We install lifting aids in customers' assembly and packing plants, keep them running under contract and pay for the repairs. We need a rail-mounted pneumatic load balancer arm, so that one person can move loads between pallet, bench and conveyor.

1. Carry 60 kg on a hook anywhere from 250 to 2,500 mm from the arm's column. Lift 1,600 mm at up to 0.5 m/s, and reach down to 250 mm above the floor.
2. Run under our standard pair of aluminium crane rails, supplied with the machine: 4 m long, 88 mm wide, 150 mm high, 480 mm between centres, underside 2,888 mm above the floor. Powered travel at 0.4 m/s over at least 2.8 m. It must also push by hand.
3. The arm itself stays at least 2.0 m above the floor.
4. At most 135 kg hangs on the rails, without load.
5. Services at the track are dry air at 7 bar and 24 V DC. Lifting must carry on through a power cut.
6. If the air supply or a hose fails, the load stays up, and the operator can still set it down. If the load comes off, the hook must not fly up. One stop control at the operator's hand halts everything.
7. The arm is guided by hand, turns without end stops, stays where it is left, and can be locked.
8. Parts that wear out within a year or two are changed with hand tools while the arm hangs. Bearings, seals and valves are catalogue items.
9. We take 120 machines a year, at no more than €16,000 each with rails.
10. The maker is a steel fabricator with a machine shop. Its mill takes nothing over 1 m long, its deburring tumbler nothing over 300 mm, and there is no money for casting patterns.

## Design

**Reach, lift and headroom**

1. **Loads first.** The control head weighs about 7 kg, so the lift carries 67 kg. At full reach that is 67 × 9.81 × 2.5 = 1.64 kNm at the column. With the arm's own weight (estimated) it becomes about 2.2 kNm at the shoulder and 0.86 kNm at the elbow. The shoulder's moment reverses in the fixed spindle as the arm slews, so fatigue governs there.

2. **The arm folds flat and the load hangs on ropes.** A lifting parallelogram with a 1,155 mm link would swing ±44° for 1,600 mm of lift and draw the load in by 320 mm, so it can't hold 2,500 mm over the whole lift. Links of 1,345 and 1,155 mm reach 2,500 mm and fold to 190 mm. Two equal links would drive the beam's nose into the air union under the column.

3. **The cylinder lies in the outer beam, geared four to one.** With two falls per rope the stroke is 800 mm, and body plus extended rod need over 1,600 mm in a 1,206 mm beam. Four falls need 400 mm. The pull is 4 × 67 × 9.81 = 2.63 kN. A 63 mm bore would need 9.4 bar. An 80 mm bore with a 20 mm rod (4,712 mm²) holds the load at 5.6 bar. The 82.8 mm cylinder fits a 90 mm square tube with a 2.5 mm wall; a 5 mm wall would not pass it and would add mass.

4. **The lift is one cartridge.** Bulkhead, two side plates and nose pin take the cylinder's pull among themselves, so the beam is left mainly with bending. Two 4 mm ropes of opposite lay run over eight 72 mm acetal sheaves. The cartridge is reeved on the bench and slides out of the nose for new ropes.

**When load or air is lost**

5. **Pawls catch a sudden loss.** Two nearly balanced pawls ride on the sheave block under 5 mm racks cut in the side plates. A sharp upward start tips them in. The blow is estimated at 7 kN. On a tip contact of about 8 mm² that is about 900 MPa, so pawls and plates are 450 HB wear steel.

6. **Valves cover slower faults.** A lock-up valve and a hose-break valve are screwed together under the cylinder's port, with no tube between them. An overspeed valve shuts the lock-up valve at about 0.6 m/s of rise. A throttle builds pressure at 1.7 bar/s, which costs about 3 s at each full pick-up. A bleed valve sets the load down without air. It sits 2.37 m above the floor, where a push button would need a step, so its tilting stem has a pull wire that hangs to 1.8 m. A pull straight down doesn't turn the arm.

**Two endless joints that carry air**

7. **The shoulder spindle has no weld.** It is one piece of 42CrMo4. At the 55 mm seat the stress is 2.2 kNm / 16,250 mm³ = 135 MPa. A welded flange on the 62 mm neck would see a range of about 190 MPa, too much for a fillet weld. The taper roller bearings stand about 100 mm apart and take up to 22 kN each.

8. **The elbow spindle is pressed into a welded boss.** The S355 boss takes the weld; the 42CrMo4 spindle stays unwelded. At its 40 mm lower seat it carries 0.86 kNm / 5,890 mm³ = 146 MPa. Supply air passes down its bore, and the brake signal rises through a central 8 mm tube.

9. **The inner arm is also the air tank.** A round tube, 85 × 6 mm, takes 2.2 kNm / 27,500 mm³ = 80 MPa clear of its welds, resists twist when the elbow is bent, and holds about 5 litres.

10. **The joints have brakes but no motors.** A 68 mm piston presses a lining at 88 mm radius: 2.64 kN × 0.4 × 0.088 m = 93 Nm. Stopping the carriage at 0.3 m/s² asks 67 Nm at the shoulder. Three springs keep about 5 Nm of drag on, against drifting.

**Running under the rails**

11. **The carriage is a welded grid of 12 mm plate.** The price and the ban on patterns rule out a casting. Four bought trolleys stand 480 mm apart both ways. With the arm on the diagonal, one takes 3.24 + 0.44 = 3.7 kN of its 5.9 kN, and the drive wheel's pressure can add about 0.8 kN. The opposite one is lifted, and its wheels meet the rail's chamber roof 1 mm above them.

12. **A friction wheel drives it.** Rolling at an assumed 2 % of the trolleys' 9.2 kN needs 183 N, and the drive wheel's own pressure adds about 40 N. A start at 0.3 m/s² would add 180 kg × 0.3 = 54 N, about 277 N in all, and the wheel might slip. The receiver therefore starts the carriage at 0.1 m/s²: 18 + 183 + 40 = 241 N, and 4 s to full speed. An 8.8 Nm air motor on a 70 mm wheel gives 250 N and 0.4 m/s. An air cylinder presses the wheel up with 960 N and its spring drops it, so the carriage can be pushed. In one direction traction unloads the wheel to 625 N, which at a friction of 0.4 gives exactly 250 N.

13. **Only travel is electric.** A radio set bridges both endless joints, so no wire crosses them. Lift, brakes and lock-up work on air alone.

**Head and hoses**

14. **The load bypasses the control box.** Ropes end in a steel weight with a thrust bearing; a stem joins it to a load shaft, which passes through the box to the hook. A slack sling could slip off an open hook and drop the load, so a sprung latch shuts it. One coiled hose holds six small tubes. The stop button locks the lift, applies both brakes and ends the travel.

**Making, at 120 a year**

- Carriage, brackets and covers: laser-cut and folded, then welded. Of the pieces that a hand meets, those up to 300 mm are tumbled, and the edges of longer ones are broken on the mill.
- Inner tube and beam: cut and notched in one clamping each on the tube line, as they are too long for the mill.
- Hubs and elbow boss: turned with 0.6 mm left in the bores, which are finished after welding so that the axes are parallel.
- Spindles, pins, weight and shafts: turned from bar.
- Sheave block and brake heads: milled aluminium.
- Bought: rails, trolleys, cylinders, motor, valves, radio, bearings, seals, ropes, hose and hook.

**Assembly and service**

1. Weld the carriage, inner arm and beam, bore the hubs and the boss, and paint.
2. Press in the bearing cups, fit the brakes, and press the elbow spindle into its boss.
3. Reeve the lift cartridge on the bench, slide it into the beam, and fit valves and cover, with the pull wire drawn through the cover's hole.
4. Put the shoulder spindle into its hub, join both arms and set the bearing nuts.
5. Hang the carriage, hoist the arm by its eye and fit four M16 bolts.
6. Hang coil and head, equalise the ropes and test.

For a new lining, four screws free a brake, which slides out sideways.

**Check against the brief**

1. Reach: met, 190 to 2,500 mm. Load: 60 kg isn't shown until fatigue is worked out for the shoulder spindle's bearing seat and the inner tube's welds. Lift: met, 1,600 mm, down to 216 mm. Lifting at 0.5 m/s: to be tested; about 6.3 bar is expected at the cylinder, and rising needs about 6.0.
2. Travel: met, 3,200 mm. Travel at 0.4 m/s: to be tested; in the worst pose the assumed drag asks 183 + 40 = 223 N of the drive's 250 N, and with the starting ramp 241 N. In one direction traction raises the wheel's pressure to 1.3 kN and its 40 N to 52, so the start asks 253 N. The motor's peak of 375 N covers that, but the real drag must be measured in that pose with 60 kg on the hook. Pushing by hand: to be tested; the wheel drops clear, but the assumed rolling drag asks up to 183 N, which easier-running trolleys must cut.
3. Headroom: met, 2,300 mm under the arm; only the bleed valve's pull wire hangs lower, to 1,800 mm, which the buyer has yet to allow.
4. Mass: about 120 of 135 kg by estimate, to be weighed.
5. Services and lifting without electricity: met, only travel is electric.
6. Faults: missed, and to be tested. If a pilot tube fails, the load sinks at up to 0.5 m/s; a valve must be added that then shuts the lock-up valve. With the supply or the cylinder's tube lost, it stays up. A lost load under about 8 to 10 kg may not trip the pawls; the empty hook could then reach an estimated 1.5 m/s. Before release the pawls must be rebalanced to trip at every loss that the overspeed valve can't check in time; the balance has to be worked out and tested, as it may make them catch at a brisk start. The model doesn't have the new balance yet. A held load is set down from the floor, by the pull wire. Stop: met, one button halts lift, joints and, within 0.4² / (2 × 0.3) = 0.27 m, the travel.
7. Endless joints: met, neither has a stop. Locking: met while there is air; without it only the drag holds the arm. Staying put: to be tested; 5 Nm holds the full load only while the column leans less than 0.13°. If the rails can't be hung that level, the brakes need stronger springs.
8. Service: met for linings, for coil and drive wheel by their screws, and for ropes if they come ready swaged in a new anchor. Bearings and seals: met, standard sizes. Valves: a catalogue source for the overspeed valve must be found.
9. Price: not costed; quotes must be held against the €16,000. Plate weldments, bought trolleys and a catalogue cylinder serve it.
10. Shop limits: met for single pieces; the longest milled one is the 734 mm cover. Both welded arms are over 1 m long, so their bores need a boring fixture off the mill, still to be designed.

Still open: a locked shoulder yields to a 37 N push at full reach; the buyer must say whether that will do, or the brake must grow. The pull wire can catch on a tall load; a locked load then sinks at about 0.1 m/s, so the wire must be guarded or shortened.

Trade-offs accepted: the hook's latch costs one more hand movement at each unhooking. The coil limits the head to about one turn each way. The 1 mm of wheel play lets the nose drop about 5 mm.

design.py (build123d, millimetres) builds the pieces and their assembly, and ends with product, the parts list, where each made piece names the folder of its shop programs. Its other words: bodies: what moves as one, the first standing still; joins: how the copies of a body hold; joints: a tree, each at 0 in the pose drawn; stops: copies that meet at the end of a range; loops: pins that close a linkage; couples: gears, screws, belts and cables; springs: their two ends; cables: drawn only; order: each copy with the way it comes from, and how far; show: about six seconds of the product at work; stands: false if it is held, hung or bolted down; mounted: what a wall, door or bench holds; carries: the load of its use; yearly: how many are made in a year; spec: the ratings, loads, sizes and flows of such a product; drives: what moves each axis; tools: tool points with their payload. Part 1 of 5:

FILE: design.py
"""Rail-mounted pneumatic rope balancer with a folding arm: 60 kg at 2,500 mm, 1,600 mm of lift."""

import math

from build123d import *


# ---------------------------------------------------------------- main sizes
# Heights count from the hook's underside. As installed, the cover hangs 2,300 over the floor and the hook comes down to 216.
INNER_ARM, OUTER_ARM = 1345, 1155
ELBOW_ANGLE = 90
LIFT, FALLS = 1600, 4
LOWERED = 300  # the hook stands this far under its highest place
STROKE = LIFT // FALLS
PAYLOAD_KG, SUPPLY_BAR = 60, 7

# ISO metric fasteners by thread diameter
PITCH = {4: 0.7, 5: 0.8, 6: 1, 8: 1.25, 10: 1.5, 12: 1.75, 16: 2}
CLEAR = {4: 4.5, 5: 5.5, 6: 6.6, 8: 9, 10: 11, 12: 13, 16: 17.5}
FLATS = {5: 8, 6: 10, 8: 13, 10: 16, 12: 18, 16: 24}
HEX_HEAD = {8: 5.3, 12: 7.5, 16: 10}
NUT_HIGH = {5: 4.7, 6: 5.2, 8: 6.8, 10: 8.4, 12: 10.8, 16: 14.8}
NYLON_HIGH = {6: 1.8, 8: 2.4, 10: 3, 12: 3.6, 16: 4.8}
CAP_HEAD = {4: 7, 5: 8.5, 6: 10, 8: 13, 10: 16}
BUTTON_HEAD = {4: 7.6, 5: 9.5, 6: 10.5, 8: 14}
KEY = {4: 3, 5: 4, 6: 5, 8: 6, 10: 8}
SINK = 2.24  # ISO 10642 head, in thread diameters
M16_WASHER = (17, 30, 3)
# ISO 228 pipe threads and fine threads: major diameter, pitch
M5, G18, G14, G38, G12, G34 = (5, 0.8), (9.73, 0.907), (13.16, 1.337), (16.66, 1.337), (20.96, 1.814), (26.44, 1.814)
M16_FINE, SPINDLE_PITCH = (16, 1.5), 1.5
ROD_THREAD, NOSE_THREAD = M16_FINE, (40, 1.5)

# ---------------------------------------------------------------- rails and trolleys
RAIL_Z, RAIL_W, RAIL_H, GAUGE = 1372, 88, 150, 480
RAIL_FROM, RAIL_LENGTH = -1000, 4000
RAIL_SLOT, RAIL_FLANGE, RAIL_WALL = 26, 10, 6
RUN_WHEEL_D, RUN_WHEEL_W, RUN_WHEEL_X, RUN_WHEEL_Y, AXLE_D = 56, 20, 55, 15, 12
RUN_Z = RAIL_FLANGE + RUN_WHEEL_D / 2
TROLLEY_X, TROLLEY_L, TROLLEY_T, TROLLEY_DROP = 240, 172, 24, 46
TROLLEY_BOLT_X, TROLLEY_BOLT_Z, TROLLEY_SINK = 19, -29, 3
BUFFER_L, BUFFER_IN = 60, 44
CHEEK_T, CHEEK_W, CHEEK_CRANK, CHEEK_ANGLE = 4, 58, 14, 40
CHEEK_TOP, CHEEK_TO_CRANK, CHEEK_END = 13, 16, 18

# ---------------------------------------------------------------- carriage
FRAME_Z, FRAME_L, BAR_T, BAR_H, RIB_H = 1224, 516, 12, 55, 48
HANG_Z, EAR_R, HANG_HOLE = 43, 18, 12.5
END_LOW, END_NOTCH, END_FLAT = 23, 18, 312
RIB_X, RIB_Y, LAP_PLAY = 119, 120, 0.2
DECK_T, DECK_W, DECK_HOLE = 12, 250, 40
DECK_CORNER = 1.5  # takes the sharpness off the outer corners
TOW_X, TOW_W, TOW_OUT = (15, 70), 30, 300  # lugs for the air feed's towing arm
STUD_PITCH = 92
SHUTOFF_AT, TRAVEL_VALVE_AT = (-45, -168), (73, -168)
VALVE_SCREWS = {"shut-off": ((-15, 10), (15, -10)), "travel": ((-12, -10), (12, 10))}
REGULATOR_AT, RECEIVER_AT, FOOT_T, DECK_TAP = (12, -210), (88, -20), 4, 7.5  # between the ribs
FOOT_SCREW = {"regulator": (26, 0), "receiver": (0, 56)}

# ---------------------------------------------------------------- travel drive
# The gear's output lies off the motor's axis, away from the pivot. The wheel meets the rail 79 beside the pivot and 106 over it,
# so a newton of traction changes its pressure by 1.34 N.
MOTOR_D, MOTOR_L, MOTOR_X = 126, 145, 39
WHEEL_D, WHEEL_W, WHEEL_GAP, TYRE_SQUEEZE, OUTPUT = 70, 30, 4, 0.4, (-30, -7)
MOTOR_Z = RAIL_Z - WHEEL_D / 2 + TYRE_SQUEEZE - OUTPUT[1]
MOTOR_SHAFT, MOTOR_PILOT, MOTOR_PCD, MOTOR_PORTS = 20, 36, 100, ((6, -44), (32, -32))
KEY_SIDE, KEY_L, KEY_SUNK = 6, 22, 3.5  # DIN 6885 A
LEVER_T, LEVER_Y = 6, -286
PIVOT, PIVOT_R = (88, 1266), 16
CLEVIS, CLEVIS_R, CLEVIS_HOLE = (-86, 1342), 12, 8.03
PIVOT_D, PIVOT_L, PIVOT_THREAD, PIVOT_HUB_D, PIVOT_BUSH = 12, 30, (10, 16), 26, (12, 16, 25)
PIVOT_Y = LEVER_Y - LEVER_T - 2 + PIVOT_L
PRESS_Z, PRESS_SIDE, PRESS_EYE, PRESS_BODY = 1244, 45, 17, 40
PRESS_STROKE, PRESS_OUT = 15, 7  # the rest of the stroke follows the wheel for 3 mm of tolerance and wear
PRESS_Y = LEVER_Y - LEVER_T / 2
PRESS_PIN_D, PRESS_PIN_L, CLEVIS_SIDE, CLEVIS_L = 10, 16, 16, 32
PRESS_POST_W, PIVOT_POST_W, POST_OVER = 36, 46, 14
BAND_T, BAND_W, BAND_EAR, BAND_GAP, BAND_ANGLE, BAND_SCREW = 2, 62, 13, 4, 137, 16

# ---------------------------------------------------------------- shoulder
FLANGE_SIDE, FLANGE_T, FLANGE_D = 124, 15, 164
FLANGE_TOP = FRAME_Z - DECK_T - M16_WASHER[2]
NECK_D, NECK_ROOT, SEAT_ROOT = 62, 6, 3
DISC_D, DISC_T, DISC_Z, DISC_RING_D, DISC_RING_DEEP = 212, 8, 1147, 172, 0.8
DISC_FACE_D, DISC_FACE_T, DISC_PILOT, DISC_PCD = 100, 8, 70, 86  # the disc is screwed under a collar of the spindle
NECK_Z = (DISC_Z + DISC_T + DISC_FACE_T, FLANGE_TOP - FLANGE_T)
HUB_D, HUB_Z, HUB_L = 90, 1015, 129  # leaves 5 mm of wall round the upper cup
# taper roller bearings: bore, outside, width, cup width; seals: shaft, bore, width
B32911, B32008, B32908, B32006 = (55, 80, 17, 14), (40, 68, 19, 14.5), (40, 62, 15, 12), (30, 55, 17, 13)
CAGE_ROOM = {B32911: (73, 4), B32008: (61, 4), B32908: (57, 4), B32006: (49, 3)}  # bore of the shoulder behind each cup, and its least free depth
SHOULDER_SEAL, ELBOW_SEAL = (65, 80, 8), (48, 62, 8)
UPPER_CUP_Z, LOWER_CUP_Z = 1118, 1035
TIGHT, SEAT_LEAD, SEAT_STOCK = 0.02, 0.8, 0.6  # interference of a bearing's seat, its chamfer, and what it keeps for boring after welding
KM8, GUK30, GUK40 = (40, 58, 9), (30, 45, 10), (40, 58, 12)  # slotted nuts: thread, outside, width
TAB_T, KEYWAY_W, KEYWAY_DEEP, KEYWAY_L = 1.25, 6, 3, 17  # tab washer MB8
UNION_D, UNION_L, TAIL_D, TAIL_Z = 57, 30, 26, 964
TAIL_L = UNION_L + 1
UNION_Z = TAIL_Z + TAIL_L / 2
CORD, GLAND_DEEP, GLAND_W, GLAND_OFF, RING_WAY_W, CROSS_HOLE = 2, 1.6, 2.8, 10, 9, 8  # O-ring glands and air ways
TOP_BORE, TOP_BORE_L, TAIL_BORE, SIDE_PIPE_L = 19.5, 22, 14.5, 26
NIPPLE_Z = sum(NECK_Z) / 2
FORK_T, FORK_X, FORK_SCREW, FORK_SLOT, FORK_W = 3, 40, (57, 1019), 17.6, 34
LUG_T, LUG_Y = 6, -12

# ---------------------------------------------------------------- brakes
BRAKE_R, BRAKE_SIDE, BRAKE_RODS, BRACKET_T = 88, 76, 60, 10
BRAKE_BASE_T, BARREL_L, BARREL_FLOOR, BRAKE_HEAD_T, BRAKE_SPIGOT = 10, 41, 4, 6, 2
BRAKE_PORT_Z, BASE_HOLE_D, BASE_HOLE_L = 22, 5, 4
BRAKE_BORE, BRAKE_ROD_D, BRAKE_BACK = 68, 36, 1  # the piston can be pushed back by so much
PISTON_FOOT_D, PISTON_FOOT_L, PISTON_T, PISTON_L = 60, 21, 10, 48  # the foot leaves little air to fill through the thin signal line
PAD_D, PAD_T, PAD_SUNK = 32, 6, 3
# Three springs behind the piston keep the lining on the disc with 155 N. Its drag of 5 Nm stops a loaded arm from drifting
SPRING_D, SPRING_WIRE, SPRING_COILS, SPRING_FREE, SPRING_R, SPRING_POCKET, SPRING_HOLE = 10, 1.2, 6, 31, 20, 20, 10.8
SPRING_Z, SPRING_L = BRAKE_BASE_T + BARREL_FLOOR, BRAKE_BACK + SPRING_POCKET
PISTON_Z = SPRING_Z + BRAKE_BACK
BRAKE_H = PISTON_Z + PISTON_L - PAD_SUNK + PAD_T

# ---------------------------------------------------------------- inner arm
TUBE_D, TUBE_WALL, TUBE_Z, TUBE_FROM, TUBE_OVER, TUBE_END_T = 85, 6, 1071, 20, 43, 5
PORT_X, DRAIN_X, CHECK_L = 111, 135, 52
GUSSET_L, GUSSET_H = 20, 28
SLEEVE_SIDE, SLEEVE_WALL, SLEEVE_L, SLEEVE_FROM, SLEEVE_PITCH = 15, 1.5, 135, 170, 320
EYE_X, CLAMP_T, CLAMP_W, CLAMP_BOLT_Y, CLAMP_EAR = 708, 25, 140, 58, 12
SADDLE_LOW, SADDLE_TOP, SADDLE_PAD, SADDLE_HOSE, SADDLE_HOLE = 31, 63, 44, (-14, 50), 8
STRAP_HIGH, STRAP_R, CLAMP_STUD_L = -24, 52, 120

# ---------------------------------------------------------------- elbow
# The spindle carries 0.86 kNm, 146 MPa at its lower seat, and has no weld: it is pressed into a mild steel boss that is welded through the beam,
# and a nut under the boss carries the outer arm. The glands and the air way are in the hub.
ELBOW_HUB_D, ELBOW_HUB_Z, ELBOW_NECK_D = 70, 1014, 58
ELBOW_HUB_L = 106  # stands 6.5 over the tube's crown, as land for a 4 mm fillet weld
BOSS_D, BOSS_LAND, BOSS_LEAD = ELBOW_NECK_D - 0.2, 6, 1.5  # it stands out by a weld's land over the disc and under the beam
ELBOW_LOWER_CUP_Z, ELBOW_UPPER_CUP_Z, LAND_D, ELBOW_SEAT_ROOT = 1037, 1078, 38, 0.6
LAND_ENDS = (ELBOW_LOWER_CUP_Z + CAGE_ROOM[B32908][1], ELBOW_UPPER_CUP_Z - CAGE_ROOM[B32006][1])
LAND_Z = sum(LAND_ENDS) / 2
LAND_RING, LAND_GLAND_D, LAND_GLAND_W, LAND_GLAND_OFF = (37, 3), 42.8, 4, 11
RELIEF_D, RELIEF_W, RELIEF_RAMP = 36, 9, 3.5  # the cross hole opens in a relief, and passes the lower O-ring without touching it
ELBOW_TAIL_D, ELBOW_TAIL_Z, TAIL_THREAD_L, TAIL_ROOT, TIP_D, TIP_Z, TIP_RING_Z = 44, 874, 19, 1, 16, 1122, 1117
ELBOW_BORE, ELBOW_BORE_L, ELBOW_MOUTH, ELBOW_MOUTH_L = 20, 190, 25, 36
LANCE_D, LANCE_WALL, LANCE_L = 8, 1, 276
CAP_D, CAP_T, CAP_SPIGOT, CAP_ROOF, CAP_PCD, CAP_PORT_Z = 74, 10, 8, 2, 62.5, 4
CAP_Z = ELBOW_HUB_Z + ELBOW_HUB_L

# ---------------------------------------------------------------- outer arm: x along the beam from the elbow
BEAM_SIDE, BEAM_R, BEAM_Z, BEAM_REAR, BEAM_END_T = 90, 6, 939, -43, 3
BEAM_WALL = 2.5  # precision tube EN 10305-5, its seam scarfed inside
BEAM_NOSE, RAKE = 1163, 10
BEAM_TOP, BEAM_LOW = BEAM_Z + BEAM_SIDE / 2, BEAM_Z - BEAM_SIDE / 2
BOSS_Z, BOSS_TOP = BEAM_LOW - BOSS_LAND, BEAM_TOP + DISC_T + BOSS_LAND
NOSE_T, NOSE_FLANGE, NOSE_SCREW, NOSE_SCREW_Z = 2, 22, 15, 33
COVER_T, COVER_TOP, COVER_LOW, COVER_CHAMFER, COVER_FRONT = 1.5, 922, 784, 23, 686
COVER_SCREW_X, COVER_SCREW_Z = (-20, 318, 656), 909
COVER_W, COVER_FLOOR = BEAM_SIDE + 2 * COVER_T + 0.2, COVER_LOW + COVER_T + 0.1
COVER_REAR = BEAM_REAR - BEAM_END_T - COVER_T - 0.2
BLEED_Z, BLEED_HOLE, WIRE_Y = 851, 18, 36  # the bleed valve's pull wire leaves through the bevel at the cover's lower right
WIRE_D, WIRE_L, PULL_KNOB = 2, 567, (9, 30)  # it hangs to 1,800 over the floor, and its knob passes the cover's hole
HOSE_Y, HOSE_Z, HOSE_SLOT, HOSE_SLOT_L, EXHAUST_X = (-14, 24), 871, 66, 44, 1062
EXHAUST_DROP, EXHAUST_REACH, EXHAUST_ORIFICE = 20, 46, 2

# ---------------------------------------------------------------- lifting unit
# Cylinder, bulkhead, side plates and sheaves make one unit, which is reeved on the bench and slid into the beam.
# It touches the raw tube only under its bulkhead, and passes a tube that is 1.5 mm under size, with the seam to one side.
UNIT_DROP = 0.5  # of its axis under the beam's
CYL_BORE, CYL_D, CYL_ROD, ROD_THREAD_L, CYL_NOSE_L = 80, 82.8, 20, 32, 23  # stainless round cylinder, nose-mounted: 4,712 mm2 on the rod side
CYL_REAR, CYL_CAP, CYL_PISTON, CYL_HEAD, CYL_PORT_IN, CYL_PORT_FACE, ROD_OUT = 30, 26, 26, 36, 15, 39, 4
CYL_FRONT = CYL_REAR + CYL_CAP + STROKE + CYL_PISTON + CYL_HEAD
CYL_PORT_X, BREATHER_X, CYL_PORT_Z = CYL_FRONT - CYL_PORT_IN, CYL_REAR + CYL_PORT_IN, BEAM_Z - UNIT_DROP - CYL_PORT_FACE
CYL_PORTS = ((CYL_PORT_X, G38, 28), (BREATHER_X, G14, 18))  # x, thread, and the size of its seat and of its hole in the beam's floor
ROD_NUT = (24, 8)  # flats and height; the cylinder's own nut is a round KM8, which clears the side plates at any angle
BULKHEAD_T, BULKHEAD_TAP, BULKHEAD_SIDE_Z, BULKHEAD_FLOOR_Y = 12, 15, 24, 9
PLATE_T, PLATE_GAP, PLATE_H, PLATE_OVER, PLATE_R = 5, 60, 80, 39, 8
# The ropes are a pair of 7 x 19, one of right-hand and one of left-hand lay, so that they don't twist round each other under load
ROPE_D, SHEAVE_PITCH, SHEAVE_D, GROOVE_R = 4, 72, 78, 2.5
GROOVE_OPENING = 45  # between the flanks, to ISO 16625: the ropes run slantwise from the block's sheaves to the nose's
B6001, SHIM_ROOM, SLEEVE_ROOM, SHIM_PLAY = (12, 28, 8), 2, 3, 0.1
SHIM = (12.2, 17, SHIM_ROOM - SHIM_PLAY)
SHEAVE_LIP, SHEAVE_BARB, LIP_T = 24, B6001[1] - 0.6, 0.7
SHEAVE_W, SHEAVE_MID = B6001[2] + 2 * LIP_T, B6001[2] / 2
ANCHOR_ROOM, ANCHOR_R, ANCHOR_ARM_W, ANCHOR_ROOT, ANCHOR_CORNER = 7, 14, 17, 7, 1.5  # between the nose sheaves; it holds the ropes' dead ends
ANCHOR_T, ANCHOR_Y, ANCHOR_HOLE, ANCHOR_MOUTH = 2 * ANCHOR_ROOM - SHIM_PLAY, 3.4, ROPE_D + 0.4, 5.2
STACK = B6001[2] + SHIM_ROOM
BLOCK_SEATS, NOSE_SEATS = ((y, y + STACK) for y in (SLEEVE_ROOM, ANCHOR_ROOM + SHIM_ROOM))
ROPE_Y = NOSE_SEATS[1] + SHEAVE_MID
KEEPER_GAP, KEEPER_FLATS = 2, 8  # half a rope between a sheave's rim and what keeps the rope in its groove
KEEPER_R, KEEPER_ANGLE = SHEAVE_D / 2 + KEEPER_GAP, 45
KEEPER_OUT, ANCHOR_SLOT, ANCHOR_LAP = KEEPER_R + KEEPER_FLATS / 2, KEEPER_FLATS + 0.3, 2.5  # the anchor's fork takes the keeper by its flats
BLOCK_W, BLOCK_H, BLOCK_GAP, BLOCK_HEAD, BLOCK_NOSE = PLATE_GAP - 2, 32, 2 * (BLOCK_SEATS[1] + STACK), 20, 14
ROPE_WAY, BLOCK_KEEPER = 10, (5, 60)  # a rope's stop and adjuster pass behind the block's sheaves; a screw across the fork then keeps the ropes in
BLOCK_BACK, BLOCK_KEEPER_X = SHEAVE_D / 2 + ROPE_WAY + BLOCK_HEAD, -KEEPER_R - BLOCK_KEEPER[0] / 2
BLOCK_NEAR = CYL_FRONT + CYL_NOSE_L + ROD_OUT + ROD_THREAD_L - BLOCK_HEAD + BLOCK_BACK  # at the top of the lift
BLOCK_X = BLOCK_NEAR + LOWERED / FALLS
NOSE_PIN_X = OUTER_ARM - SHEAVE_PITCH / 2
NOSE_PIN_L, NOSE_PIN_TAP, NOSE_PIN_CORE, PIN_SCREW = 71, 16, 6.8, (10, 10, 8, 13)
TRACK_Z, GUIDE_D, GUIDE_PIN_D, GUIDE_PIN_L = -13, 18, 7, 6  # two wheels carry the block on the lower edges of the side plates' slots
GUIDE_AT = (BLOCK_HEAD / 2 - BLOCK_BACK, TRACK_Z + GUIDE_D / 2)
# Lost-load catch: each pawl turns on a PTFE-lined bush, and with its weight has its centre of gravity 2 behind the pin and 14 above it.
# If the hook starts upward at more than 0.6 to 0.8 g (friction 0.05 to 0.2), the pawls tip into the racks over them; they drop out when the hook
# is drawn down again. A pawl is a straight strut from its tip to the pin, and its hub lands on the track. With 60 kg lost, one pawl alone
# bears the blow of 7 kN: 860 MPa at its tip and 300 in its strut, against a yield of 1,200.
PAWL_T, PAWL_PLAY, PAWL_HUB_R, PAWL_BUSH, PAWL_REST_X = 8, 0.2, 12, (8, 10, 8), -24
PAWL_TIP, PAWL_KNEE, PAWL_HEEL, PAWL_ROOT = (-38, 13), (-32, 11), (-36, -1), 4
PAWL_WEIGHT_T, PAWL_WEIGHT_LEG, PAWL_WEIGHT_FRONT, PAWL_WEIGHT_Z, PAWL_WEIGHT_CORNER = 3, (-30, -12), 53, (18, 38), 6
WEIGHT_PIN, WEIGHT_PINS = (3, 10), ((-25, 5), (-17, 5))
RACK_Z, RACK_PITCH, RACK_DEEP, PAWL_TURN = 14, 5, 2, 3.9
PAWL_Y = BLOCK_W / 2 + PAWL_PLAY
CLIP_Y, CLIP_GROOVE, CLIP_W, CLIP_T, BLOCK_PIN_L = PAWL_Y + PAWL_T + PAWL_PLAY, 7.6, 0.9, 0.8, 79
FAIRLEAD_D, FAIRLEAD_L, FAIRLEAD_RIM, FAIRLEAD_THROAT, FAIRLEAD_FLARE, FAIRLEAD_R = 22, 12, (26, 2), 9, 35, 15
PANEL_T, PANEL_X, PANEL_FACE, PANEL_LOW = 4, (106, 476), -37, 812
GROMMET_X, GROMMET_HOLE, GROMMET_EDGE = 630, 14, 13
# valves on the panel: x, z, length, depth, height, the two screws' offset in x and z
FILTER, IDLE_REGULATOR = (140, 868, 40, 41, 36, 14, 12), (235, 837, 30, 26, 26, 10, 8)
SHUTTLE, BOOSTER, BREAKOUT = (293, 837, 26, 26, 24, 8, 7), (355, 866, 50, 41, 40, 19, 14), (452, 829, 36, 26, 30, 14, 10)
PANEL_VALVES = (FILTER, IDLE_REGULATOR, SHUTTLE, BOOSTER, BREAKOUT)

# ---------------------------------------------------------------- coil and head
COIL_D, COIL_HOSE, COIL_TURNS, DISH_D, DISH_T = 120, 10, 20, 128, 4
COIL_SCREW = (-45, 28)
CLIP_BAND, CLIP_SCREW = 1.2, 13  # a clip holds each end of the coil
WEIGHT_D, WEIGHT_Z, WEIGHT_L, LID_T, LID_PCD, WEIGHT_SCREW_Z = 82, 319, 78, 14, 68, 331
ADJUSTER_D, ADJUSTER_L, ROPE_STOP_D, ROPE_STOP_L = 8, 16, 6.4, 40
ADJUSTER_LOCK = (5, 12, 2.5)  # a brass-tipped set screw from the lid's rim locks each adjuster: thread, length, key
WEIGHT_ROOM, THRUST_Z, B51104, STEM_BUSH = 58, 341, (20, 35, 10), (20, 26, 16)
STEM_D, STEM_Z, STEM_L = 20, 234, 142
STEM_THREAD, STEM_NECK_D, STEM_NECK_L = 16, 13, 4  # the nut draws its washer against a shoulder, which sets the play
STEM_WAIST_D, STEM_WAIST_IN, STEM_PLAY = 25, 4, 0.3  # its shoulder keeps the thrust bearing together when the hook is set down
COLLAR_D, COLLAR_T, COLLAR_Z, COLLAR_PCD = 76, 16, 262, 56
DISH_TOP = COLLAR_Z + COLLAR_T + DISH_T
COIL_Z, COIL_TOP = DISH_TOP + CLIP_BAND, BEAM_LOW - DISH_T - CLIP_BAND
COIL_L = COIL_TOP - COIL_Z
BOX_X, BOX_Y, BOX_H, BOX_Z, BOX_T = 90, 150, 112, 116, 2
BOX_MID = BOX_Z + BOX_H / 2
LID_FLANGE, LID_FLANGE_W, LID_SCREW = 18, 84, (33, 32)
SHAFT_D, SHAFT_FLANGE_D, SHAFT_FLANGE_T, SHAFT_PCD, SHAFT_SOCKET = 28, 52, 6, 41, 30
STEM_PIN_Z, HOOK_PIN_Z, PIN_HOLE, SHAFT_END_Z, HOOK_SLOT, HOOK_SLOT_L = 245, 79, 8.2, 67, 12, 28
HOOK_DROP, HOOK_R = 54, 17
LATCH_HEEL, LATCH_TOE, LATCH_W, LATCH_T = (-1, -19), (-13.5, -44), 9, 2.5  # x and z about the hook's eye
KNOB_Z, TOGGLE_Y, TOGGLE_Z, SWITCH_Z, STOP_AT, GLAND_AT = 200, 42, 146, 168, (10, -50), (28, 58)
KNOB_THREAD, TOGGLE_THREAD, GAUGE_THREAD, SWITCH_THREAD = 30, 16, 50, (6, 0.75)
SENSOR_Z, SENSOR_T, SENSOR_SCREW, SOCKET_Z, SOCKET_D = 176, 20, 10, 140, 12  # pressure switch and radio transmitter on the box's back
GRIP_Z, GRIP_DIP, GRIP_STEM_D, GRIP_STEM_WALL, GRIP_STEM_L, GRIP_D, GRIP_L = 149, 22, 20, 2, 154, 27, 110
GRIP_BRACKET_T, GRIP_BRACKET_R, GRIP_BRACKET_W, GRIP_BRACKET_H, GRIP_BRACKET_REAR, GRIP_SLOT = 6, 10, 58, 43, 22, (24.5, 22)

X, Y, Z = Vector(1, 0, 0), Vector(0, 1, 0), Vector(0, 0, 1)
BOTH = (-1, 1)
CORNERS = [(a, b) for a in BOTH for b in BOTH]


# ================================================================ features
def at(x, y, z, way=Z, side=None):
    """A place whose z points along way and whose x points along side."""
    return Location(Plane((x, y, z), x_dir=side, z_dir=way))


def polar(r, angle):
    return r * math.cos(math.radians(angle)), r * math.sin(math.radians(angle))


def boss(d, start, way, length, mode=Mode.ADD):
    with Locations(at(*start, way)):
        Cylinder(d / 2, length, align=(Align.CENTER, Align.CENTER, Align.MIN), mode=mode)


def hole(d, start, way, length):
    boss(d, start, way, length, Mode.SUBTRACT)


def block(xs, ys, zs, mode=Mode.ADD):
    with Locations((min(xs), min(ys), min(zs))):
        Box(*(abs(b - a) for a, b in (xs, ys, zs)), align=Align.MIN, mode=mode)


def hexagon(flats, start, way, length, mode=Mode.ADD):
    with BuildSketch(Plane(at(*start, way, None if Vector(way).cross(X).length < 0.1 else X))) as shape:
        RegularPolygon(flats / 2, 6, major_radius=False)
    extrude(shape.sketch, length, dir=way, mode=mode)


def drilled(d, start, way, length):
    """A blind hole that ends in the drill's point."""
    hole(d, start, way, length)
    with Locations(at(*(Vector(start) + way * length), way)):
        Cone(d / 2, 0, 0.3 * d, align=(Align.CENTER, Align.CENTER, Align.MIN), mode=Mode.SUBTRACT)


def blind_thread(thread, start, way, length, depth):
    hole(thread, start, way, length)
    hole(thread - PITCH[thread], start, way, depth)


def countersink(thread, start, way):
    with Locations(at(*start, way)):
        Cone(SINK * thread / 2, thread / 2, (SINK - 1) * thread / 2, align=(Align.CENTER, Align.CENTER, Align.MIN), mode=Mode.SUBTRACT)


def socket(tube, mouth, way, length=10):
    """A push-in port whose mouth faces way."""
    boss(tube + 4, mouth, -Vector(way), length + 1)
    hole(tube + 0.2, mouth, -Vector(way), length - 2)


class Radius(float):
    """Rounds a corner of a turned section, in place of a chamfer."""


def contour(points):
    """Radius and height round a turned section, from (diameter, z) or (diameter, z, chamfer)."""
    corners, out = [Vector(p[0] / 2, p[1]) for p in points], []
    for k, (p, here) in enumerate(zip(points, corners)):
        near = (corners[k - 1], corners[(k + 1) % len(points)])
        out += [here + (other - here).normalized() * p[2] for other in near] if len(p) > 2 else [here]
    return [(v.X, v.Y) for v in out]


def section(points):
    rounded = [p for p in points if isinstance(p[-1], Radius)]
    with BuildSketch(Plane.XZ) as half:
        Polygon(*contour([p[:2] if p in rounded else p for p in points]), align=None)
        for d, z, radius in rounded:
            fillet(half.vertices().sort_by_distance((d / 2, z))[0], radius)
    return half.sketch


def turned(points):
    with BuildPart() as part:
        revolve(section(points), Axis.Z)
    return part.part


def ring(bore, outside, length):
    with BuildPart() as part:
        boss(outside, (0, 0, 0), Z, length)
        if bore:
            hole(bore, (0, 0, 0), Z, length)
    return part.part


def bush(bore, outside, length, edge=0.3):
    return [(bore, 0, edge), (outside, 0, edge), (outside, length, edge), (bore, length, edge)]


def groove(d, z, deep=GLAND_DEEP, wide=GLAND_W):
    """Section points of a groove in a shaft of diameter d, upward."""
    return [(d, z - wide / 2), (d - 2 * deep, z - wide / 2), (d - 2 * deep, z + wide / 2), (d, z + wide / 2)]


def air_way(d, z):
    """A ring passage between two O-ring glands."""
    return [groove(d, z - GLAND_OFF), groove(d, z, wide=RING_WAY_W), groove(d, z + GLAND_OFF)]


def plate(outline, thickness):
    with BuildPart() as part:
        extrude(outline, thickness, dir=Z)
    return part.part


def allowance(angle, t, radius=None):
    """Flat length of a bend; its inside radius is one thickness, unless it is given."""
    return math.radians(abs(angle)) * ((radius or t) + 0.38 * t)


def folded(blank, t, bends, radius=None):
    """The blank, bent on each line (from, to, angle): what lies to the line's left folds up."""
    radius = radius or t
    with BuildPart() as sheet:
        extrude(blank, t, dir=Z)
        for start, end, angle in bends:
            line, w = Vector(*end) - Vector(*start), allowance(angle, t, radius)
            frame = Location(Plane(Vector(*start), x_dir=line, z_dir=Z))
            flat, zone = frame.inverse() * sheet.part, Solid.make_box(line.length, w, t, Plane((0, -w / 2, 0)))
            axis = Axis((0, -w / 2, t + radius if angle > 0 else -radius), X if angle > 0 else -X)
            knees = [Solid.revolve(strip.faces().sort_by(Axis.Y)[0], abs(angle), axis) for strip in flat.intersect(zone).solids()]
            leaves = [leaf.translate((0, -w, 0)).rotate(axis, abs(angle)) if leaf.center().Y > 0 else leaf for leaf in flat.cut(zone).solids()]
            add(frame * knees[0].fuse(*knees[1:], *leaves), mode=Mode.REPLACE)
    return sheet.part


# ================================================================ carriage
def side_bar_outline():
    with BuildSketch() as s:
        Rectangle(FRAME_L, HANG_Z, align=(Align.CENTER, Align.MIN))
        Rectangle(2 * TROLLEY_X, BAR_H, align=(Align.CENTER, Align.MIN))
        with Locations(*[(k * TROLLEY_X, HANG_Z) for k in BOTH]):
            Circle(EAR_R)
            Circle(HANG_HOLE / 2, mode=Mode.SUBTRACT)
    return s.sketch


def make_side_bar():
    return plate(side_bar_outline(), BAR_T)


def end_bar_outline():
    half = (GAUGE - BAR_T) / 2
    with BuildSketch() as s:
        side = [(half, 0), (half, END_LOW), (half - END_NOTCH, END_LOW), (END_FLAT / 2, RIB_H)]
        Polygon(*side, *[(-x, y) for x, y in side[::-1]], align=None)
    return s.sketch


def make_end_bar():
    return plate(end_bar_outline(), BAR_T)


def rib_outline(length, lap_at, lap_z):
    with BuildSketch() as s:
        Rectangle(length, RIB_H, align=(Align.CENTER, Align.MIN))
        with Locations(*[(k * lap_at, lap_z) for k in BOTH]):  # half laps
            Rectangle(BAR_T + LAP_PLAY, RIB_H + LAP_PLAY, mode=Mode.SUBTRACT)
    return s.sketch


def long_rib_outline():
    return rib_outline(FRAME_L - 2 * BAR_T, RIB_X, RIB_H)


def cross_rib_outline():
    return rib_outline(GAUGE - BAR_T, RIB_Y, 0)


def make_long_rib():
    return plate(long_rib_outline(), BAR_T)


def make_cross_rib():
    return plate(cross_rib_outline(), BAR_T)


STUDS = [(a * STUD_PITCH / 2, b * STUD_PITCH / 2) for a, b in CORNERS]
DECK_SCREWS = [(x + dx, y + dy) for (x, y), screws in zip((SHUTOFF_AT, TRAVEL_VALVE_AT), VALVE_SCREWS.values()) for dx, dy in screws]
FOOT_SCREWS = [(x + k * dx, y + k * dy) for (x, y), (dx, dy) in zip((REGULATOR_AT, RECEIVER_AT), FOOT_SCREW.values()) for k in BOTH]
TOW_HOLES = [(x, TOW_OUT - TOW_W / 2 - 2) for x in TOW_X]
PRESS_POST_Y = PRESS_Y + PRESS_PIN_L / 2


def deck_outline():
    with BuildSketch() as s:
        RectangleRounded(DECK_W, GAUGE + BAR_T, DECK_CORNER)
        for x, wide, y in ((CLEVIS[0], PRESS_POST_W, PRESS_POST_Y), (PIVOT[0], PIVOT_POST_W, PIVOT_Y)):
            with Locations((x, y)):
                RectangleRounded(wide, 60, DECK_CORNER, align=(Align.CENTER, Align.MIN))
        with Locations(*[(x, TOW_OUT) for x in TOW_X]):
            RectangleRounded(TOW_W, 60, DECK_CORNER, align=(Align.CENTER, Align.MAX))
        with Locations(*TOW_HOLES, *DECK_SCREWS):
            Circle(CLEAR[8] / 2, mode=Mode.SUBTRACT)
        with Locations(*STUDS):
            Circle(CLEAR[16] / 2, mode=Mode.SUBTRACT)
        Circle(DECK_HOLE / 2, mode=Mode.SUBTRACT)
    return s.sketch


def make_deck():
    with BuildPart() as deck:
        extrude(deck_outline(), DECK_T, dir=Z)
        for p in FOOT_SCREWS:
            blind_thread(5, (*p, DECK_T), -Z, DECK_TAP, DECK_TAP + 1.5)
    return deck.part


def post_outline(wide, high):
    with BuildSketch() as s:
        Rectangle(wide, high + POST_OVER, align=(Align.CENTER, Align.MIN))
        chamfer(s.vertices().group_by(Axis.Y)[-1], 6)
    return s.sketch


PRESS_POST, PIVOT_POST = (PRESS_POST_W, PRESS_Z - FRAME_Z, 8), (PIVOT_POST_W, PIVOT[1] - FRAME_Z, PIVOT_THREAD[0])  # width, height and size of the thread


def make_post(wide, high, thread):
    with BuildPart() as post:
        extrude(post_outline(wide, high), BAR_T, dir=Z)
        hole(thread, (0, high, 0), Z, BAR_T)
    return post.part


def cheek_blank():
    """From the upper holes at y = 0 to the tapered lower end."""
    w, turn, mid = allowance(CHEEK_ANGLE, CHEEK_T), math.radians(CHEEK_ANGLE), 1.5 * CHEEK_T
    slope = (CHEEK_CRANK - 2 * mid * (1 - math.cos(turn))) / math.sin(turn)
    crank = 2 * mid * math.sin(turn) + slope * math.cos(turn)
    first = CHEEK_TO_CRANK + w / 2
    pin = RAIL_Z + TROLLEY_BOLT_Z - FRAME_Z - HANG_Z - crank + slope + 2 * w
    half = CHEEK_W / 2
    with BuildSketch() as s:
        Polygon((-half, -CHEEK_TOP), (half, -CHEEK_TOP), (half, pin), (half - 12, pin + CHEEK_END), (12 - half, pin + CHEEK_END), (-half, pin), align=None)
        fillet(s.vertices(), 4)
        with Locations(*[(k * TROLLEY_BOLT_X, 0) for k in BOTH]):
            Circle(8.4 / 2, mode=Mode.SUBTRACT)
        with Locations((0, pin)):
            Circle(HANG_HOLE / 2, mode=Mode.SUBTRACT)
    return s.sketch, CHEEK_T, [((-half, y), (half, y), angle) for y, angle in ((first + w + slope, -CHEEK_ANGLE), (first, CHEEK_ANGLE))]


def make_hanger_cheek():
    return folded(*cheek_blank())


HANGER_SPACER = (HANG_HOLE, 22, CHEEK_CRANK - BAR_T / 2)


def make_hanger_spacer():
    return ring(*HANGER_SPACER)


# ================================================================ travel drive
MOTOR_SCREWS = [polar(MOTOR_PCD / 2, a) for a in (0, 120, 240)]
LEVER_PIVOT, LEVER_CLEVIS = ((x - MOTOR_X, z - MOTOR_Z) for x, z in (PIVOT, CLEVIS))


def tapered_arm(a, ra, b, rb):
    """Corners of the web between two circles."""
    dx, dy = b[0] - a[0], b[1] - a[1]
    along, flare = math.degrees(math.atan2(dy, dx)), math.degrees(math.acos((ra - rb) / math.hypot(dx, dy)))
    return [Vector(*p) + Vector(*polar(r, along + k * flare)) for p, r, k in ((a, ra, -1), (b, rb, -1), (b, rb, 1), (a, ra, 1))]


def lever_outline():
    ends = ((LEVER_PIVOT, PIVOT_R), ((0, 0), PIVOT_R), (LEVER_CLEVIS, CLEVIS_R))
    with BuildSketch() as s:
        Circle(MOTOR_D / 2)
        Polygon(*[p for p, r in ends], align=None)
        for k, (p, r) in enumerate(ends):
            Polygon(*tapered_arm(p, r, *ends[k - 1]), align=None)
            with Locations(p):
                Circle(r)
        with Locations(OUTPUT):
            Circle(MOTOR_PILOT / 2 + 0.1, mode=Mode.SUBTRACT)
        with Locations(*MOTOR_PORTS):
            Circle(9, mode=Mode.SUBTRACT)
        with Locations(LEVER_PIVOT):
            Circle(10.1, mode=Mode.SUBTRACT)
    return s.sketch


def make_drive_lever():
    with BuildPart() as lever:
        extrude(lever_outline(), LEVER_T, dir=Z)
        hole(CLEVIS_HOLE, (*LEVER_CLEVIS, 0), Z, LEVER_T)
        for p in MOTOR_SCREWS:
            hole(CLEAR[6], (*p, 0), Z, LEVER_T)
            countersink(6, (*p, 0), Z)
    return lever.part


PIVOT_HUB_L = PIVOT_L - 0.2
PIVOT_HUB = [(PIVOT_BUSH[1], 0, 0.5), (PIVOT_HUB_D, 0, 0.5), (PIVOT_HUB_D, PIVOT_Y - LEVER_Y), (20, PIVOT_Y - LEVER_Y), (20, PIVOT_HUB_L, 0.5), (PIVOT_BUSH[1], PIVOT_HUB_L, 0.5)]


def make_pivot_hub():
    return turned(PIVOT_HUB)


BAND_KNEE = math.degrees(math.asin((BAND_GAP / 2 + 2 * BAND_T) / (MOTOR_D / 2 + 2 * BAND_T)))
BAND_ROOT = (MOTOR_D / 2 + 2 * BAND_T) * math.cos(math.radians(BAND_KNEE))
BAND_HOLES = [(BAND_ROOT + BAND_EAR / 2 + 0.5, BAND_W / 2 + k * BAND_SCREW) for k in BOTH]


def make_motor_band():
    """A clamp band round the motor's gear end; the ears point along x."""
    r, knee = MOTOR_D / 2, BAND_GAP / 2 + 2 * BAND_T
    with BuildPart() as band:
        with BuildSketch():
            with BuildLine():
                for ring, bend in ((r, 2 * BAND_T), (r + BAND_T, BAND_T)):
                    CenterArc((0, 0), ring, BAND_KNEE, 360 - 2 * BAND_KNEE)
                    for k in BOTH:
                        RadiusArc(polar(ring, k * BAND_KNEE), (BAND_ROOT, k * (knee - bend)), -k * bend)
                        Line((BAND_ROOT, k * (knee - bend)), (BAND_ROOT + BAND_EAR, k * (knee - bend)))
                for k in BOTH:
                    Line((BAND_ROOT + BAND_EAR, k * (knee - BAND_T)), (BAND_ROOT + BAND_EAR, k * (knee - 2 * BAND_T)))
            make_face()
        extrude(amount=BAND_W, dir=Z)
        for x, z in BAND_HOLES:
            hole(CLEAR[5], (x, -knee, z), Y, 2 * knee)
    return band.part


# ================================================================ shoulder
DISC_SCREWS = [polar(DISC_PCD / 2, a) for a in range(30, 360, 60)]


def disc_section(seat):
    return bush(seat + 0.2, DISC_D, DISC_T, 0.5)


def brake_disc(seat):
    """A ring groove in each face sheds the lining's dust."""
    revolve(section(disc_section(seat)), Axis.Z)
    for z, inward in ((0, 1), (DISC_T, -1)):
        revolve(section([(DISC_RING_D - 2 * DISC_RING_DEEP, z), (DISC_RING_D, z + inward * DISC_RING_DEEP), (DISC_RING_D + 2 * DISC_RING_DEEP, z)]), Axis.Z, mode=Mode.SUBTRACT)


def make_shoulder_disc():
    with BuildPart() as disc:
        brake_disc(DISC_PILOT)
        for p in DISC_SCREWS:
            hole(CLEAR[6], (*p, 0), Z, DISC_T)
            countersink(6, (*p, 0), Z)
    return disc.part


def make_elbow_disc():
    with BuildPart() as disc:
        brake_disc(BOSS_D)
    return disc.part


def raised(points, by):
    return [(p[0], p[1] + by, *p[2:]) for p in points]


TAIL_RUN = TAIL_D - 0.06
UPPER_CONE_Z, LOWER_CONE_Z = UPPER_CUP_Z + B32911[2], LOWER_CUP_Z - B32008[2]
TAIL_GROOVES = air_way(TAIL_RUN, UNION_Z)
SHOULDER_SPINDLE = raised([
    (TAIL_BORE, TAIL_Z), (TAIL_RUN, TAIL_Z, 1), *sum(TAIL_GROOVES, []), (TAIL_RUN, TAIL_Z + TAIL_L), (KM8[0], TAIL_Z + TAIL_L, 1.2),
    (KM8[0], LOWER_CONE_Z + 3), (B32008[0] + TIGHT, LOWER_CONE_Z + 4), (B32008[0] + TIGHT, LOWER_CUP_Z + 2), (B32911[0] - 1, LOWER_CUP_Z + 30),
    (B32911[0] - 1, UPPER_CUP_Z - 3), (B32911[0] + TIGHT, UPPER_CUP_Z - 1), (B32911[0] + TIGHT, DISC_Z, Radius(SEAT_ROOT)), (DISC_PILOT, DISC_Z, 0.5),
    (DISC_PILOT, DISC_Z + DISC_T), (DISC_FACE_D, DISC_Z + DISC_T, 0.5), (DISC_FACE_D, NECK_Z[0]), *[(NECK_D, z, Radius(NECK_ROOT)) for z in NECK_Z],
    (FLANGE_D, NECK_Z[1]), (FLANGE_D, FLANGE_TOP, 0.5), (TOP_BORE, FLANGE_TOP), (TOP_BORE, FLANGE_TOP - TOP_BORE_L), (TAIL_BORE, FLANGE_TOP - TOP_BORE_L - 0.9)], -TAIL_Z)
PORT_TAP = 12  # depth of a pipe thread
PORT_DRILL = {M5: 4.2, G18: 8.8, G14: 11.8}


def port(thread, start, way, length, depth):
    hole(thread[0], start, way, length)
    hole(PORT_DRILL[thread], start, way, depth)


def flange_outline():
    with BuildSketch() as s:
        Rectangle(FLANGE_SIDE, FLANGE_SIDE)
    return s.sketch


def make_shoulder_spindle():
    with BuildPart() as spindle:
        revolve(section(SHOULDER_SPINDLE), Axis.Z)
        extrude(flange_outline(), FLANGE_TOP - TAIL_Z, dir=Z, mode=Mode.INTERSECT)
        for p in STUDS:
            hole(CLEAR[16], (*p, FLANGE_TOP - TAIL_Z), -Z, FLANGE_T)
        for p in DISC_SCREWS:
            hole(6, (*p, NECK_Z[0] - TAIL_Z), -Z, DISC_FACE_T)
        with BuildSketch(Plane(at(0, KM8[0] / 2 - KEYWAY_DEEP, TAIL_L, Y, Z))):
            SlotOverall(2 * KEYWAY_L, KEYWAY_W)
        extrude(amount=KEYWAY_DEEP, mode=Mode.SUBTRACT)
        hole(M16_FINE[0], (0, 0, 0), Z, PORT_TAP)
        hole(G12[0], (0, 0, FLANGE_TOP - TAIL_Z), -Z, PORT_TAP + 2)
        hole(CROSS_HOLE, (0, 0, UNION_Z - TAIL_Z), X, TAIL_D)
        port(G14, (-NECK_D / 2, 0, NIPPLE_Z - TAIL_Z), X, PORT_TAP, NECK_D / 2)
    return spindle.part


SEAL_RING_L = DISC_Z - UPPER_CONE_Z
SEAL_RING = [(B32911[0] + 0.06, 0, 0.5), (SHOULDER_SEAL[0], 0, 1), (SHOULDER_SEAL[0], SEAL_RING_L, 0.3), (B32911[0] + 0.06, SEAL_RING_L, SEAT_ROOT)]


def make_seal_ring():
    """Backs the upper cone over the spindle's large root radius, and carries the seal's lip."""
    return turned(SEAL_RING)


def hub_section(stock=0.0):
    """stock: what the seats keep on their diameter until they are bored after welding."""
    low, high, lead = B32008[1] - TIGHT - stock, B32911[1] - TIGHT - stock, SEAT_LEAD + stock / 2
    (wide, deep), (narrow, _) = CAGE_ROOM[B32911], CAGE_ROOM[B32008]
    return raised([(low, HUB_Z, lead), (HUB_D, HUB_Z, 1), (HUB_D, HUB_Z + HUB_L, 1), (high, HUB_Z + HUB_L, lead), (high, UPPER_CUP_Z), (wide, UPPER_CUP_Z),
                   (wide, UPPER_CUP_Z - 2 * deep), (narrow, UPPER_CUP_Z - 4 * deep), (narrow, LOWER_CUP_Z), (low, LOWER_CUP_Z)], -HUB_Z)


def make_shoulder_hub():
    return turned(hub_section())


def port_relief(d, z, stock=0.0):
    """Section points, downward, of the recess that lets an O-ring pass a port's edge."""
    return raised([(d - stock, 8 + 1.5 * stock), (d + 1, 6.5), (d + 1, -6.5), (d - stock, -8 - 1.5 * stock)], z)


UNION_RELIEF = port_relief(TAIL_D, UNION_L / 2)
UNION_BODY = [(TAIL_D, 0, 0.5), (UNION_D, 0, 1.5), (UNION_D, UNION_L, 1), (TAIL_D, UNION_L, 1.2), *UNION_RELIEF]


def make_union_body():
    with BuildPart() as body:
        revolve(section(UNION_BODY), Axis.Z)
        port(G14, (UNION_D / 2, 0, UNION_L / 2), -X, PORT_TAP - 2, UNION_D / 2)
    return body.part


def fork_blank():
    """x across the arm, y up from the union's outlet; the tab folds along the lug."""
    w, half, root = allowance(90, FORK_T), FORK_W / 2, LUG_Y + FORK_T
    screw = (root - w - (FORK_SCREW[0] - FORK_X - 2 * FORK_T), FORK_SCREW[1] - UNION_Z)
    with BuildSketch() as s:
        Polygon((-half, -10), (half, -10), (half, 12), (2, 30), (root - w - 2, 30), (screw[0] + 8, screw[1] + 8), (screw[0] - 8, screw[1] + 8),
                (screw[0] - 8, screw[1] - 6), (root - w - 4, 18), (root + 2, 18), (root + 2, 14), (-half, 14), align=None)
        with Locations((0, -10)):
            SlotCenterToCenter(20, FORK_SLOT, rotation=90, mode=Mode.SUBTRACT)
        with Locations(screw):
            Circle(CLEAR[6] / 2, mode=Mode.SUBTRACT)
    return s.sketch, FORK_T, [((root - w / 2, 17), (root - w / 2, 50), 90)]


def make_union_fork():
    return folded(*fork_blank())


LUG_TOP = TUBE_Z - math.sqrt((TUBE_D / 2) ** 2 - (LUG_Y + LUG_T) ** 2)
LUG_ROOT = math.sqrt((HUB_D / 2) ** 2 - (LUG_Y + LUG_T) ** 2)


def lug_outline():
    """About the fork's screw."""
    x, z = LUG_ROOT - FORK_SCREW[0], LUG_TOP - FORK_SCREW[1]
    with BuildSketch() as s:
        Polygon((x, z), (x, -3), (-8, -8), (7, -8), (14, z), align=None)
    return s.sketch


def make_fork_lug():
    with BuildPart() as lug:
        extrude(lug_outline(), LUG_T, dir=Z)
        hole(6, (0, 0, 0), Z, LUG_T)
    return lug.part


# ================================================================ brakes
# Each holds 93 Nm at 7 bar. With its four screws drawn, a brake slides out sideways for a new lining.
TIE_RODS = [(a * BRAKE_RODS / 2, b * BRAKE_RODS / 2) for a, b in CORNERS]
SPRING_SEATS = [polar(SPRING_R, a) for a in (0, 120, 240)]

def brake_plate_outline(reach=BRAKE_SIDE / 2, cope=0.0):
    """x points to the joint's axis."""
    with BuildSketch() as s:
        with Locations((-BRAKE_SIDE / 2, 0)):
            Rectangle(BRAKE_SIDE / 2 + reach, BRAKE_SIDE, align=(Align.MIN, Align.CENTER))
        fillet(s.vertices().filter_by_position(Axis.X, -BRAKE_SIDE / 2, BRAKE_SIDE / 2), 3)
        if cope:
            with Locations((BRAKE_R, 0)):
                Circle(cope / 2, mode=Mode.SUBTRACT)
    return s.sketch


def brake_plate(outline, thickness):
    with BuildPart() as part:
        extrude(outline, thickness, dir=Z)
        for p in TIE_RODS:
            hole(CLEAR[6], (*p, 0), Z, thickness)
    return part.part


SHOULDER_BRAKE_Z, ELBOW_BRAKE_Z = DISC_Z - BRAKE_H, BEAM_TOP + DISC_T + BRAKE_H


def shoulder_bracket_outline():
    return brake_plate_outline(BRAKE_R - 26, HUB_D)


def elbow_bracket_outline():
    return brake_plate_outline(BRAKE_R - math.sqrt((TUBE_D / 2) ** 2 - (TUBE_Z - ELBOW_BRAKE_Z - BRACKET_T) ** 2))


def make_shoulder_bracket():
    return brake_plate(shoulder_bracket_outline(), BRACKET_T)


def make_elbow_bracket():
    return brake_plate(elbow_bracket_outline(), BRACKET_T)


def make_brake_base():
    with BuildPart() as base:
        add(brake_plate(brake_plate_outline(), BRAKE_BASE_T))
        for k in BOTH:
            drilled(BASE_HOLE_D, (0, k * BRAKE_SIDE / 2, BRAKE_BASE_T / 2), -k * Y, BASE_HOLE_L)
    return base.part


BRAKE_BARREL = [(0, 0), (BRAKE_SIDE, 0, 0.5), (BRAKE_SIDE, BARREL_L, 0.5), (BRAKE_BORE, BARREL_L, 1), (BRAKE_BORE, BARREL_FLOOR), (0, BARREL_FLOOR)]


def make_brake_barrel():
    with BuildPart() as barrel:
        revolve(section(BRAKE_BARREL), Axis.Z)
        hole(M5[0], (-BRAKE_SIDE / 2, 0, BRAKE_PORT_Z), X, 8)
    return barrel.part


SPIGOT_D, SPIGOT_EDGE = BRAKE_BORE - 0.1, 0.4


def brake_head_outline():
    with BuildSketch() as s:
        RectangleRounded(BRAKE_SIDE, BRAKE_SIDE, 3)
    return s.sketch


def make_brake_head():
    with BuildPart() as head:
        extrude(brake_head_outline(), BRAKE_HEAD_T, dir=Z)
        boss(SPIGOT_D, (0, 0, 0), -Z, BRAKE_SPIGOT)
        hole(BRAKE_ROD_D, (0, 0, -BRAKE_SPIGOT), Z, BRAKE_HEAD_T + BRAKE_SPIGOT)
        chamfer(head.faces().sort_by(Axis.Z)[0].edges(), SPIGOT_EDGE)
        for p in TIE_RODS:
            hole(6, (*p, 0), Z, BRAKE_HEAD_T)
    return head.part


PISTON_D, PISTON_TOP = BRAKE_BORE - 0.2, PISTON_FOOT_L + PISTON_T
PISTON_RING_Z = PISTON_FOOT_L + PISTON_T / 2
PISTON_GLAND = groove(PISTON_D, PISTON_RING_Z, 2.4, 4)
BRAKE_PISTON = [(0, 0), (PISTON_FOOT_D, 0, 0.5), (PISTON_FOOT_D, PISTON_FOOT_L), (PISTON_D, PISTON_FOOT_L, 0.5), *PISTON_GLAND,
                (PISTON_D, PISTON_TOP, 0.5), (BRAKE_ROD_D - 0.1, PISTON_TOP), (BRAKE_ROD_D - 0.1, PISTON_L, 0.5), (PAD_D + 0.1, PISTON_L),
                (PAD_D + 0.1, PISTON_L - PAD_SUNK), (0, PISTON_L - PAD_SUNK)]


def make_brake_piston():
    with BuildPart() as piston:
        revolve(section(BRAKE_PISTON), Axis.Z)
        for p in SPRING_SEATS:
            hole(SPRING_HOLE, (*p, 0), Z, SPRING_POCKET)
    return piston.part


def make_brake_spring():
    return ring(SPRING_D - 2 * SPRING_WIRE, SPRING_D, SPRING_L)


# ================================================================ inner arm
TUBE_TO = INNER_ARM + TUBE_OVER
WELD_GAP = 0.2
TUBE_SEATS = ((0, HUB_D + 2 * WELD_GAP), (INNER_ARM, ELBOW_HUB_D + 2 * WELD_GAP))


def make_inner_tube():
    """One length from hub to hub; it is also the air reservoir."""
    with BuildPart() as tube:
        boss(TUBE_D, (TUBE_FROM, 0, 0), X, TUBE_TO - TUBE_FROM)
        hole(TUBE_D - 2 * TUBE_WALL, (TUBE_FROM, 0, 0), X, TUBE_TO - TUBE_FROM)
        for x, d in TUBE_SEATS:
            hole(d, (x, 0, -TUBE_D), Z, 2 * TUBE_D)
        hole(G14[0], (PORT_X, 0, 0), -Y, TUBE_D)
        hole(G18[0], (DRAIN_X, 0, 0), -Z, TUBE_D)
    return tube.part


def tube_end_outline():
    with BuildSketch() as s:
        Circle(TUBE_D / 2 - 2)
    return s.sketch


def make_tube_end():
    return plate(tube_end_outline(), TUBE_END_T)


def gusset_outline():
    with BuildSketch() as s:
        Polygon((0, 0), (GUSSET_L, 0), (GUSSET_L, GUSSET_H - 3), (GUSSET_L - 3, GUSSET_H), (0, GUSSET_H), align=None)
    return s.sketch


def make_gusset():
    return plate(gusset_outline(), BAR_T)


def make_hose_sleeve():
    with BuildPart() as sleeve:
        with BuildSketch(Plane.YZ):
            RectangleRounded(SLEEVE_SIDE, SLEEVE_SIDE, 2 * SLEEVE_WALL)
            RectangleRounded(SLEEVE_SIDE - 2 * SLEEVE_WALL, SLEEVE_SIDE - 2 * SLEEVE_WALL, SLEEVE_WALL, mode=Mode.SUBTRACT)
        extrude(amount=SLEEVE_L)
    return sleeve.part


def saddle_outline():
    half, ear = CLAMP_W / 2, SADDLE_LOW + CLAMP_EAR
    with BuildSketch() as s:
        Polygon((-half, SADDLE_LOW), (half, SADDLE_LOW), (half, ear), (SADDLE_PAD, ear), (SADDLE_PAD / 2, SADDLE_TOP), (-SADDLE_PAD / 2, SADDLE_TOP),
                (-SADDLE_PAD, ear), (-half, ear), align=None)
        Circle(TUBE_D / 2, mode=Mode.SUBTRACT)
    return s.sketch


def make_eye_saddle():
    with BuildPart() as saddle:
        extrude(saddle_outline(), CLAMP_T, dir=Z)
        for k in BOTH:
            hole(CLEAR[10], (k * CLAMP_BOLT_Y, SADDLE_LOW, CLAMP_T / 2), Y, CLAMP_EAR)
        hole(10, (0, 0, CLAMP_T / 2), Y, SADDLE_TOP)
        hole(SADDLE_HOLE, (*SADDLE_HOSE, 0), Z, CLAMP_T)
    return saddle.part


def strap_outline():
    with BuildSketch() as s:
        Circle(STRAP_R)
        with Locations((0, STRAP_HIGH)):
            Rectangle(CLAMP_W, CLAMP_EAR, align=(Align.CENTER, Align.MAX))
            Rectangle(CLAMP_W, CLAMP_W, align=(Align.CENTER, Align.MIN), mode=Mode.SUBTRACT)
        Circle(TUBE_D / 2, mode=Mode.SUBTRACT)
    return s.sketch


def make_eye_strap():
    with BuildPart() as strap:
        extrude(strap_outline(), CLAMP_T, dir=Z)
        for k in BOTH:
            hole(CLEAR[10], (k * CLAMP_BOLT_Y, STRAP_HIGH, CLAMP_T / 2), -Y, CLAMP_EAR)
    return strap.part


# ================================================================ elbow
CAP_SCREWS = [polar(CAP_PCD / 2, a) for a in (45, 135, 225, 315)]  # clear of the welds on the tube's crown
CAP_TAP, CAP_PORT_TAP = 9, 7


def land_grooves(land):
    """In the hub's bore, upward: gland, air way and gland."""
    return [groove(land, LAND_Z + k * LAND_GLAND_OFF, (land - LAND_GLAND_D) / 2, LAND_GLAND_W if k else RING_WAY_W) for k in (-1, 0, 1)]


def elbow_hub_section(stock=0.0):
    """stock: what the seats keep on their diameter, and the cap's face on its height, until they are cut after welding."""
    low, high, land, lead = B32908[1] - TIGHT - stock, B32006[1] - TIGHT - stock, LAND_D - stock, SEAT_LEAD + stock / 2
    under, over = CAGE_ROOM[B32908][0], CAGE_ROOM[B32006][0]
    return raised([(low, ELBOW_HUB_Z, lead), (ELBOW_HUB_D, ELBOW_HUB_Z, 0.5), (ELBOW_HUB_D, CAP_Z + stock, 0.5 + stock), (high, CAP_Z + stock, lead + stock),
                   (high, ELBOW_UPPER_CUP_Z), (over, ELBOW_UPPER_CUP_Z), (over, LAND_ENDS[1]), (land, LAND_ENDS[1], lead), *sum(land_grooves(land), [])[::-1],
                   (land, LAND_ENDS[0], lead), (under, LAND_ENDS[0]), (under, ELBOW_LOWER_CUP_Z), (low, ELBOW_LOWER_CUP_Z)], -ELBOW_HUB_Z)


def make_elbow_hub():
    with BuildPart() as hub:
        revolve(section(elbow_hub_section()), Axis.Z)
        hole(CROSS_HOLE, (0, 0, LAND_Z - ELBOW_HUB_Z), -X, ELBOW_HUB_D)  # lets the reservoir's air in
        for p in CAP_SCREWS:
            blind_thread(4, (*p, ELBOW_HUB_L), -Z, CAP_TAP, CAP_TAP + 3)
    return hub.part


LAND_RUN, TIP_RUN, LANCE_HOLE = LAND_D - 0.1, TIP_D - 0.1, LANCE_D + 0.1
ELBOW_LOWER_CONE_Z, ELBOW_UPPER_CONE_Z = ELBOW_LOWER_CUP_Z - B32908[2], ELBOW_UPPER_CUP_Z + B32006[2]
ELBOW_THREAD_TOP = ELBOW_UPPER_CONE_Z + GUK30[2] + 1
TIP_GLAND, SLIDING_SEAT = groove(TIP_RUN, TIP_RING_Z), B32006[0] - 0.02  # the load stands still on the upper cone, so the nut may slide it to its preload
LAND_RELIEF = raised([(LAND_RUN, -RELIEF_W / 2 - RELIEF_RAMP), (RELIEF_D, -RELIEF_W / 2), (RELIEF_D, RELIEF_W / 2), (LAND_RUN, RELIEF_W / 2 + RELIEF_RAMP)], LAND_Z)
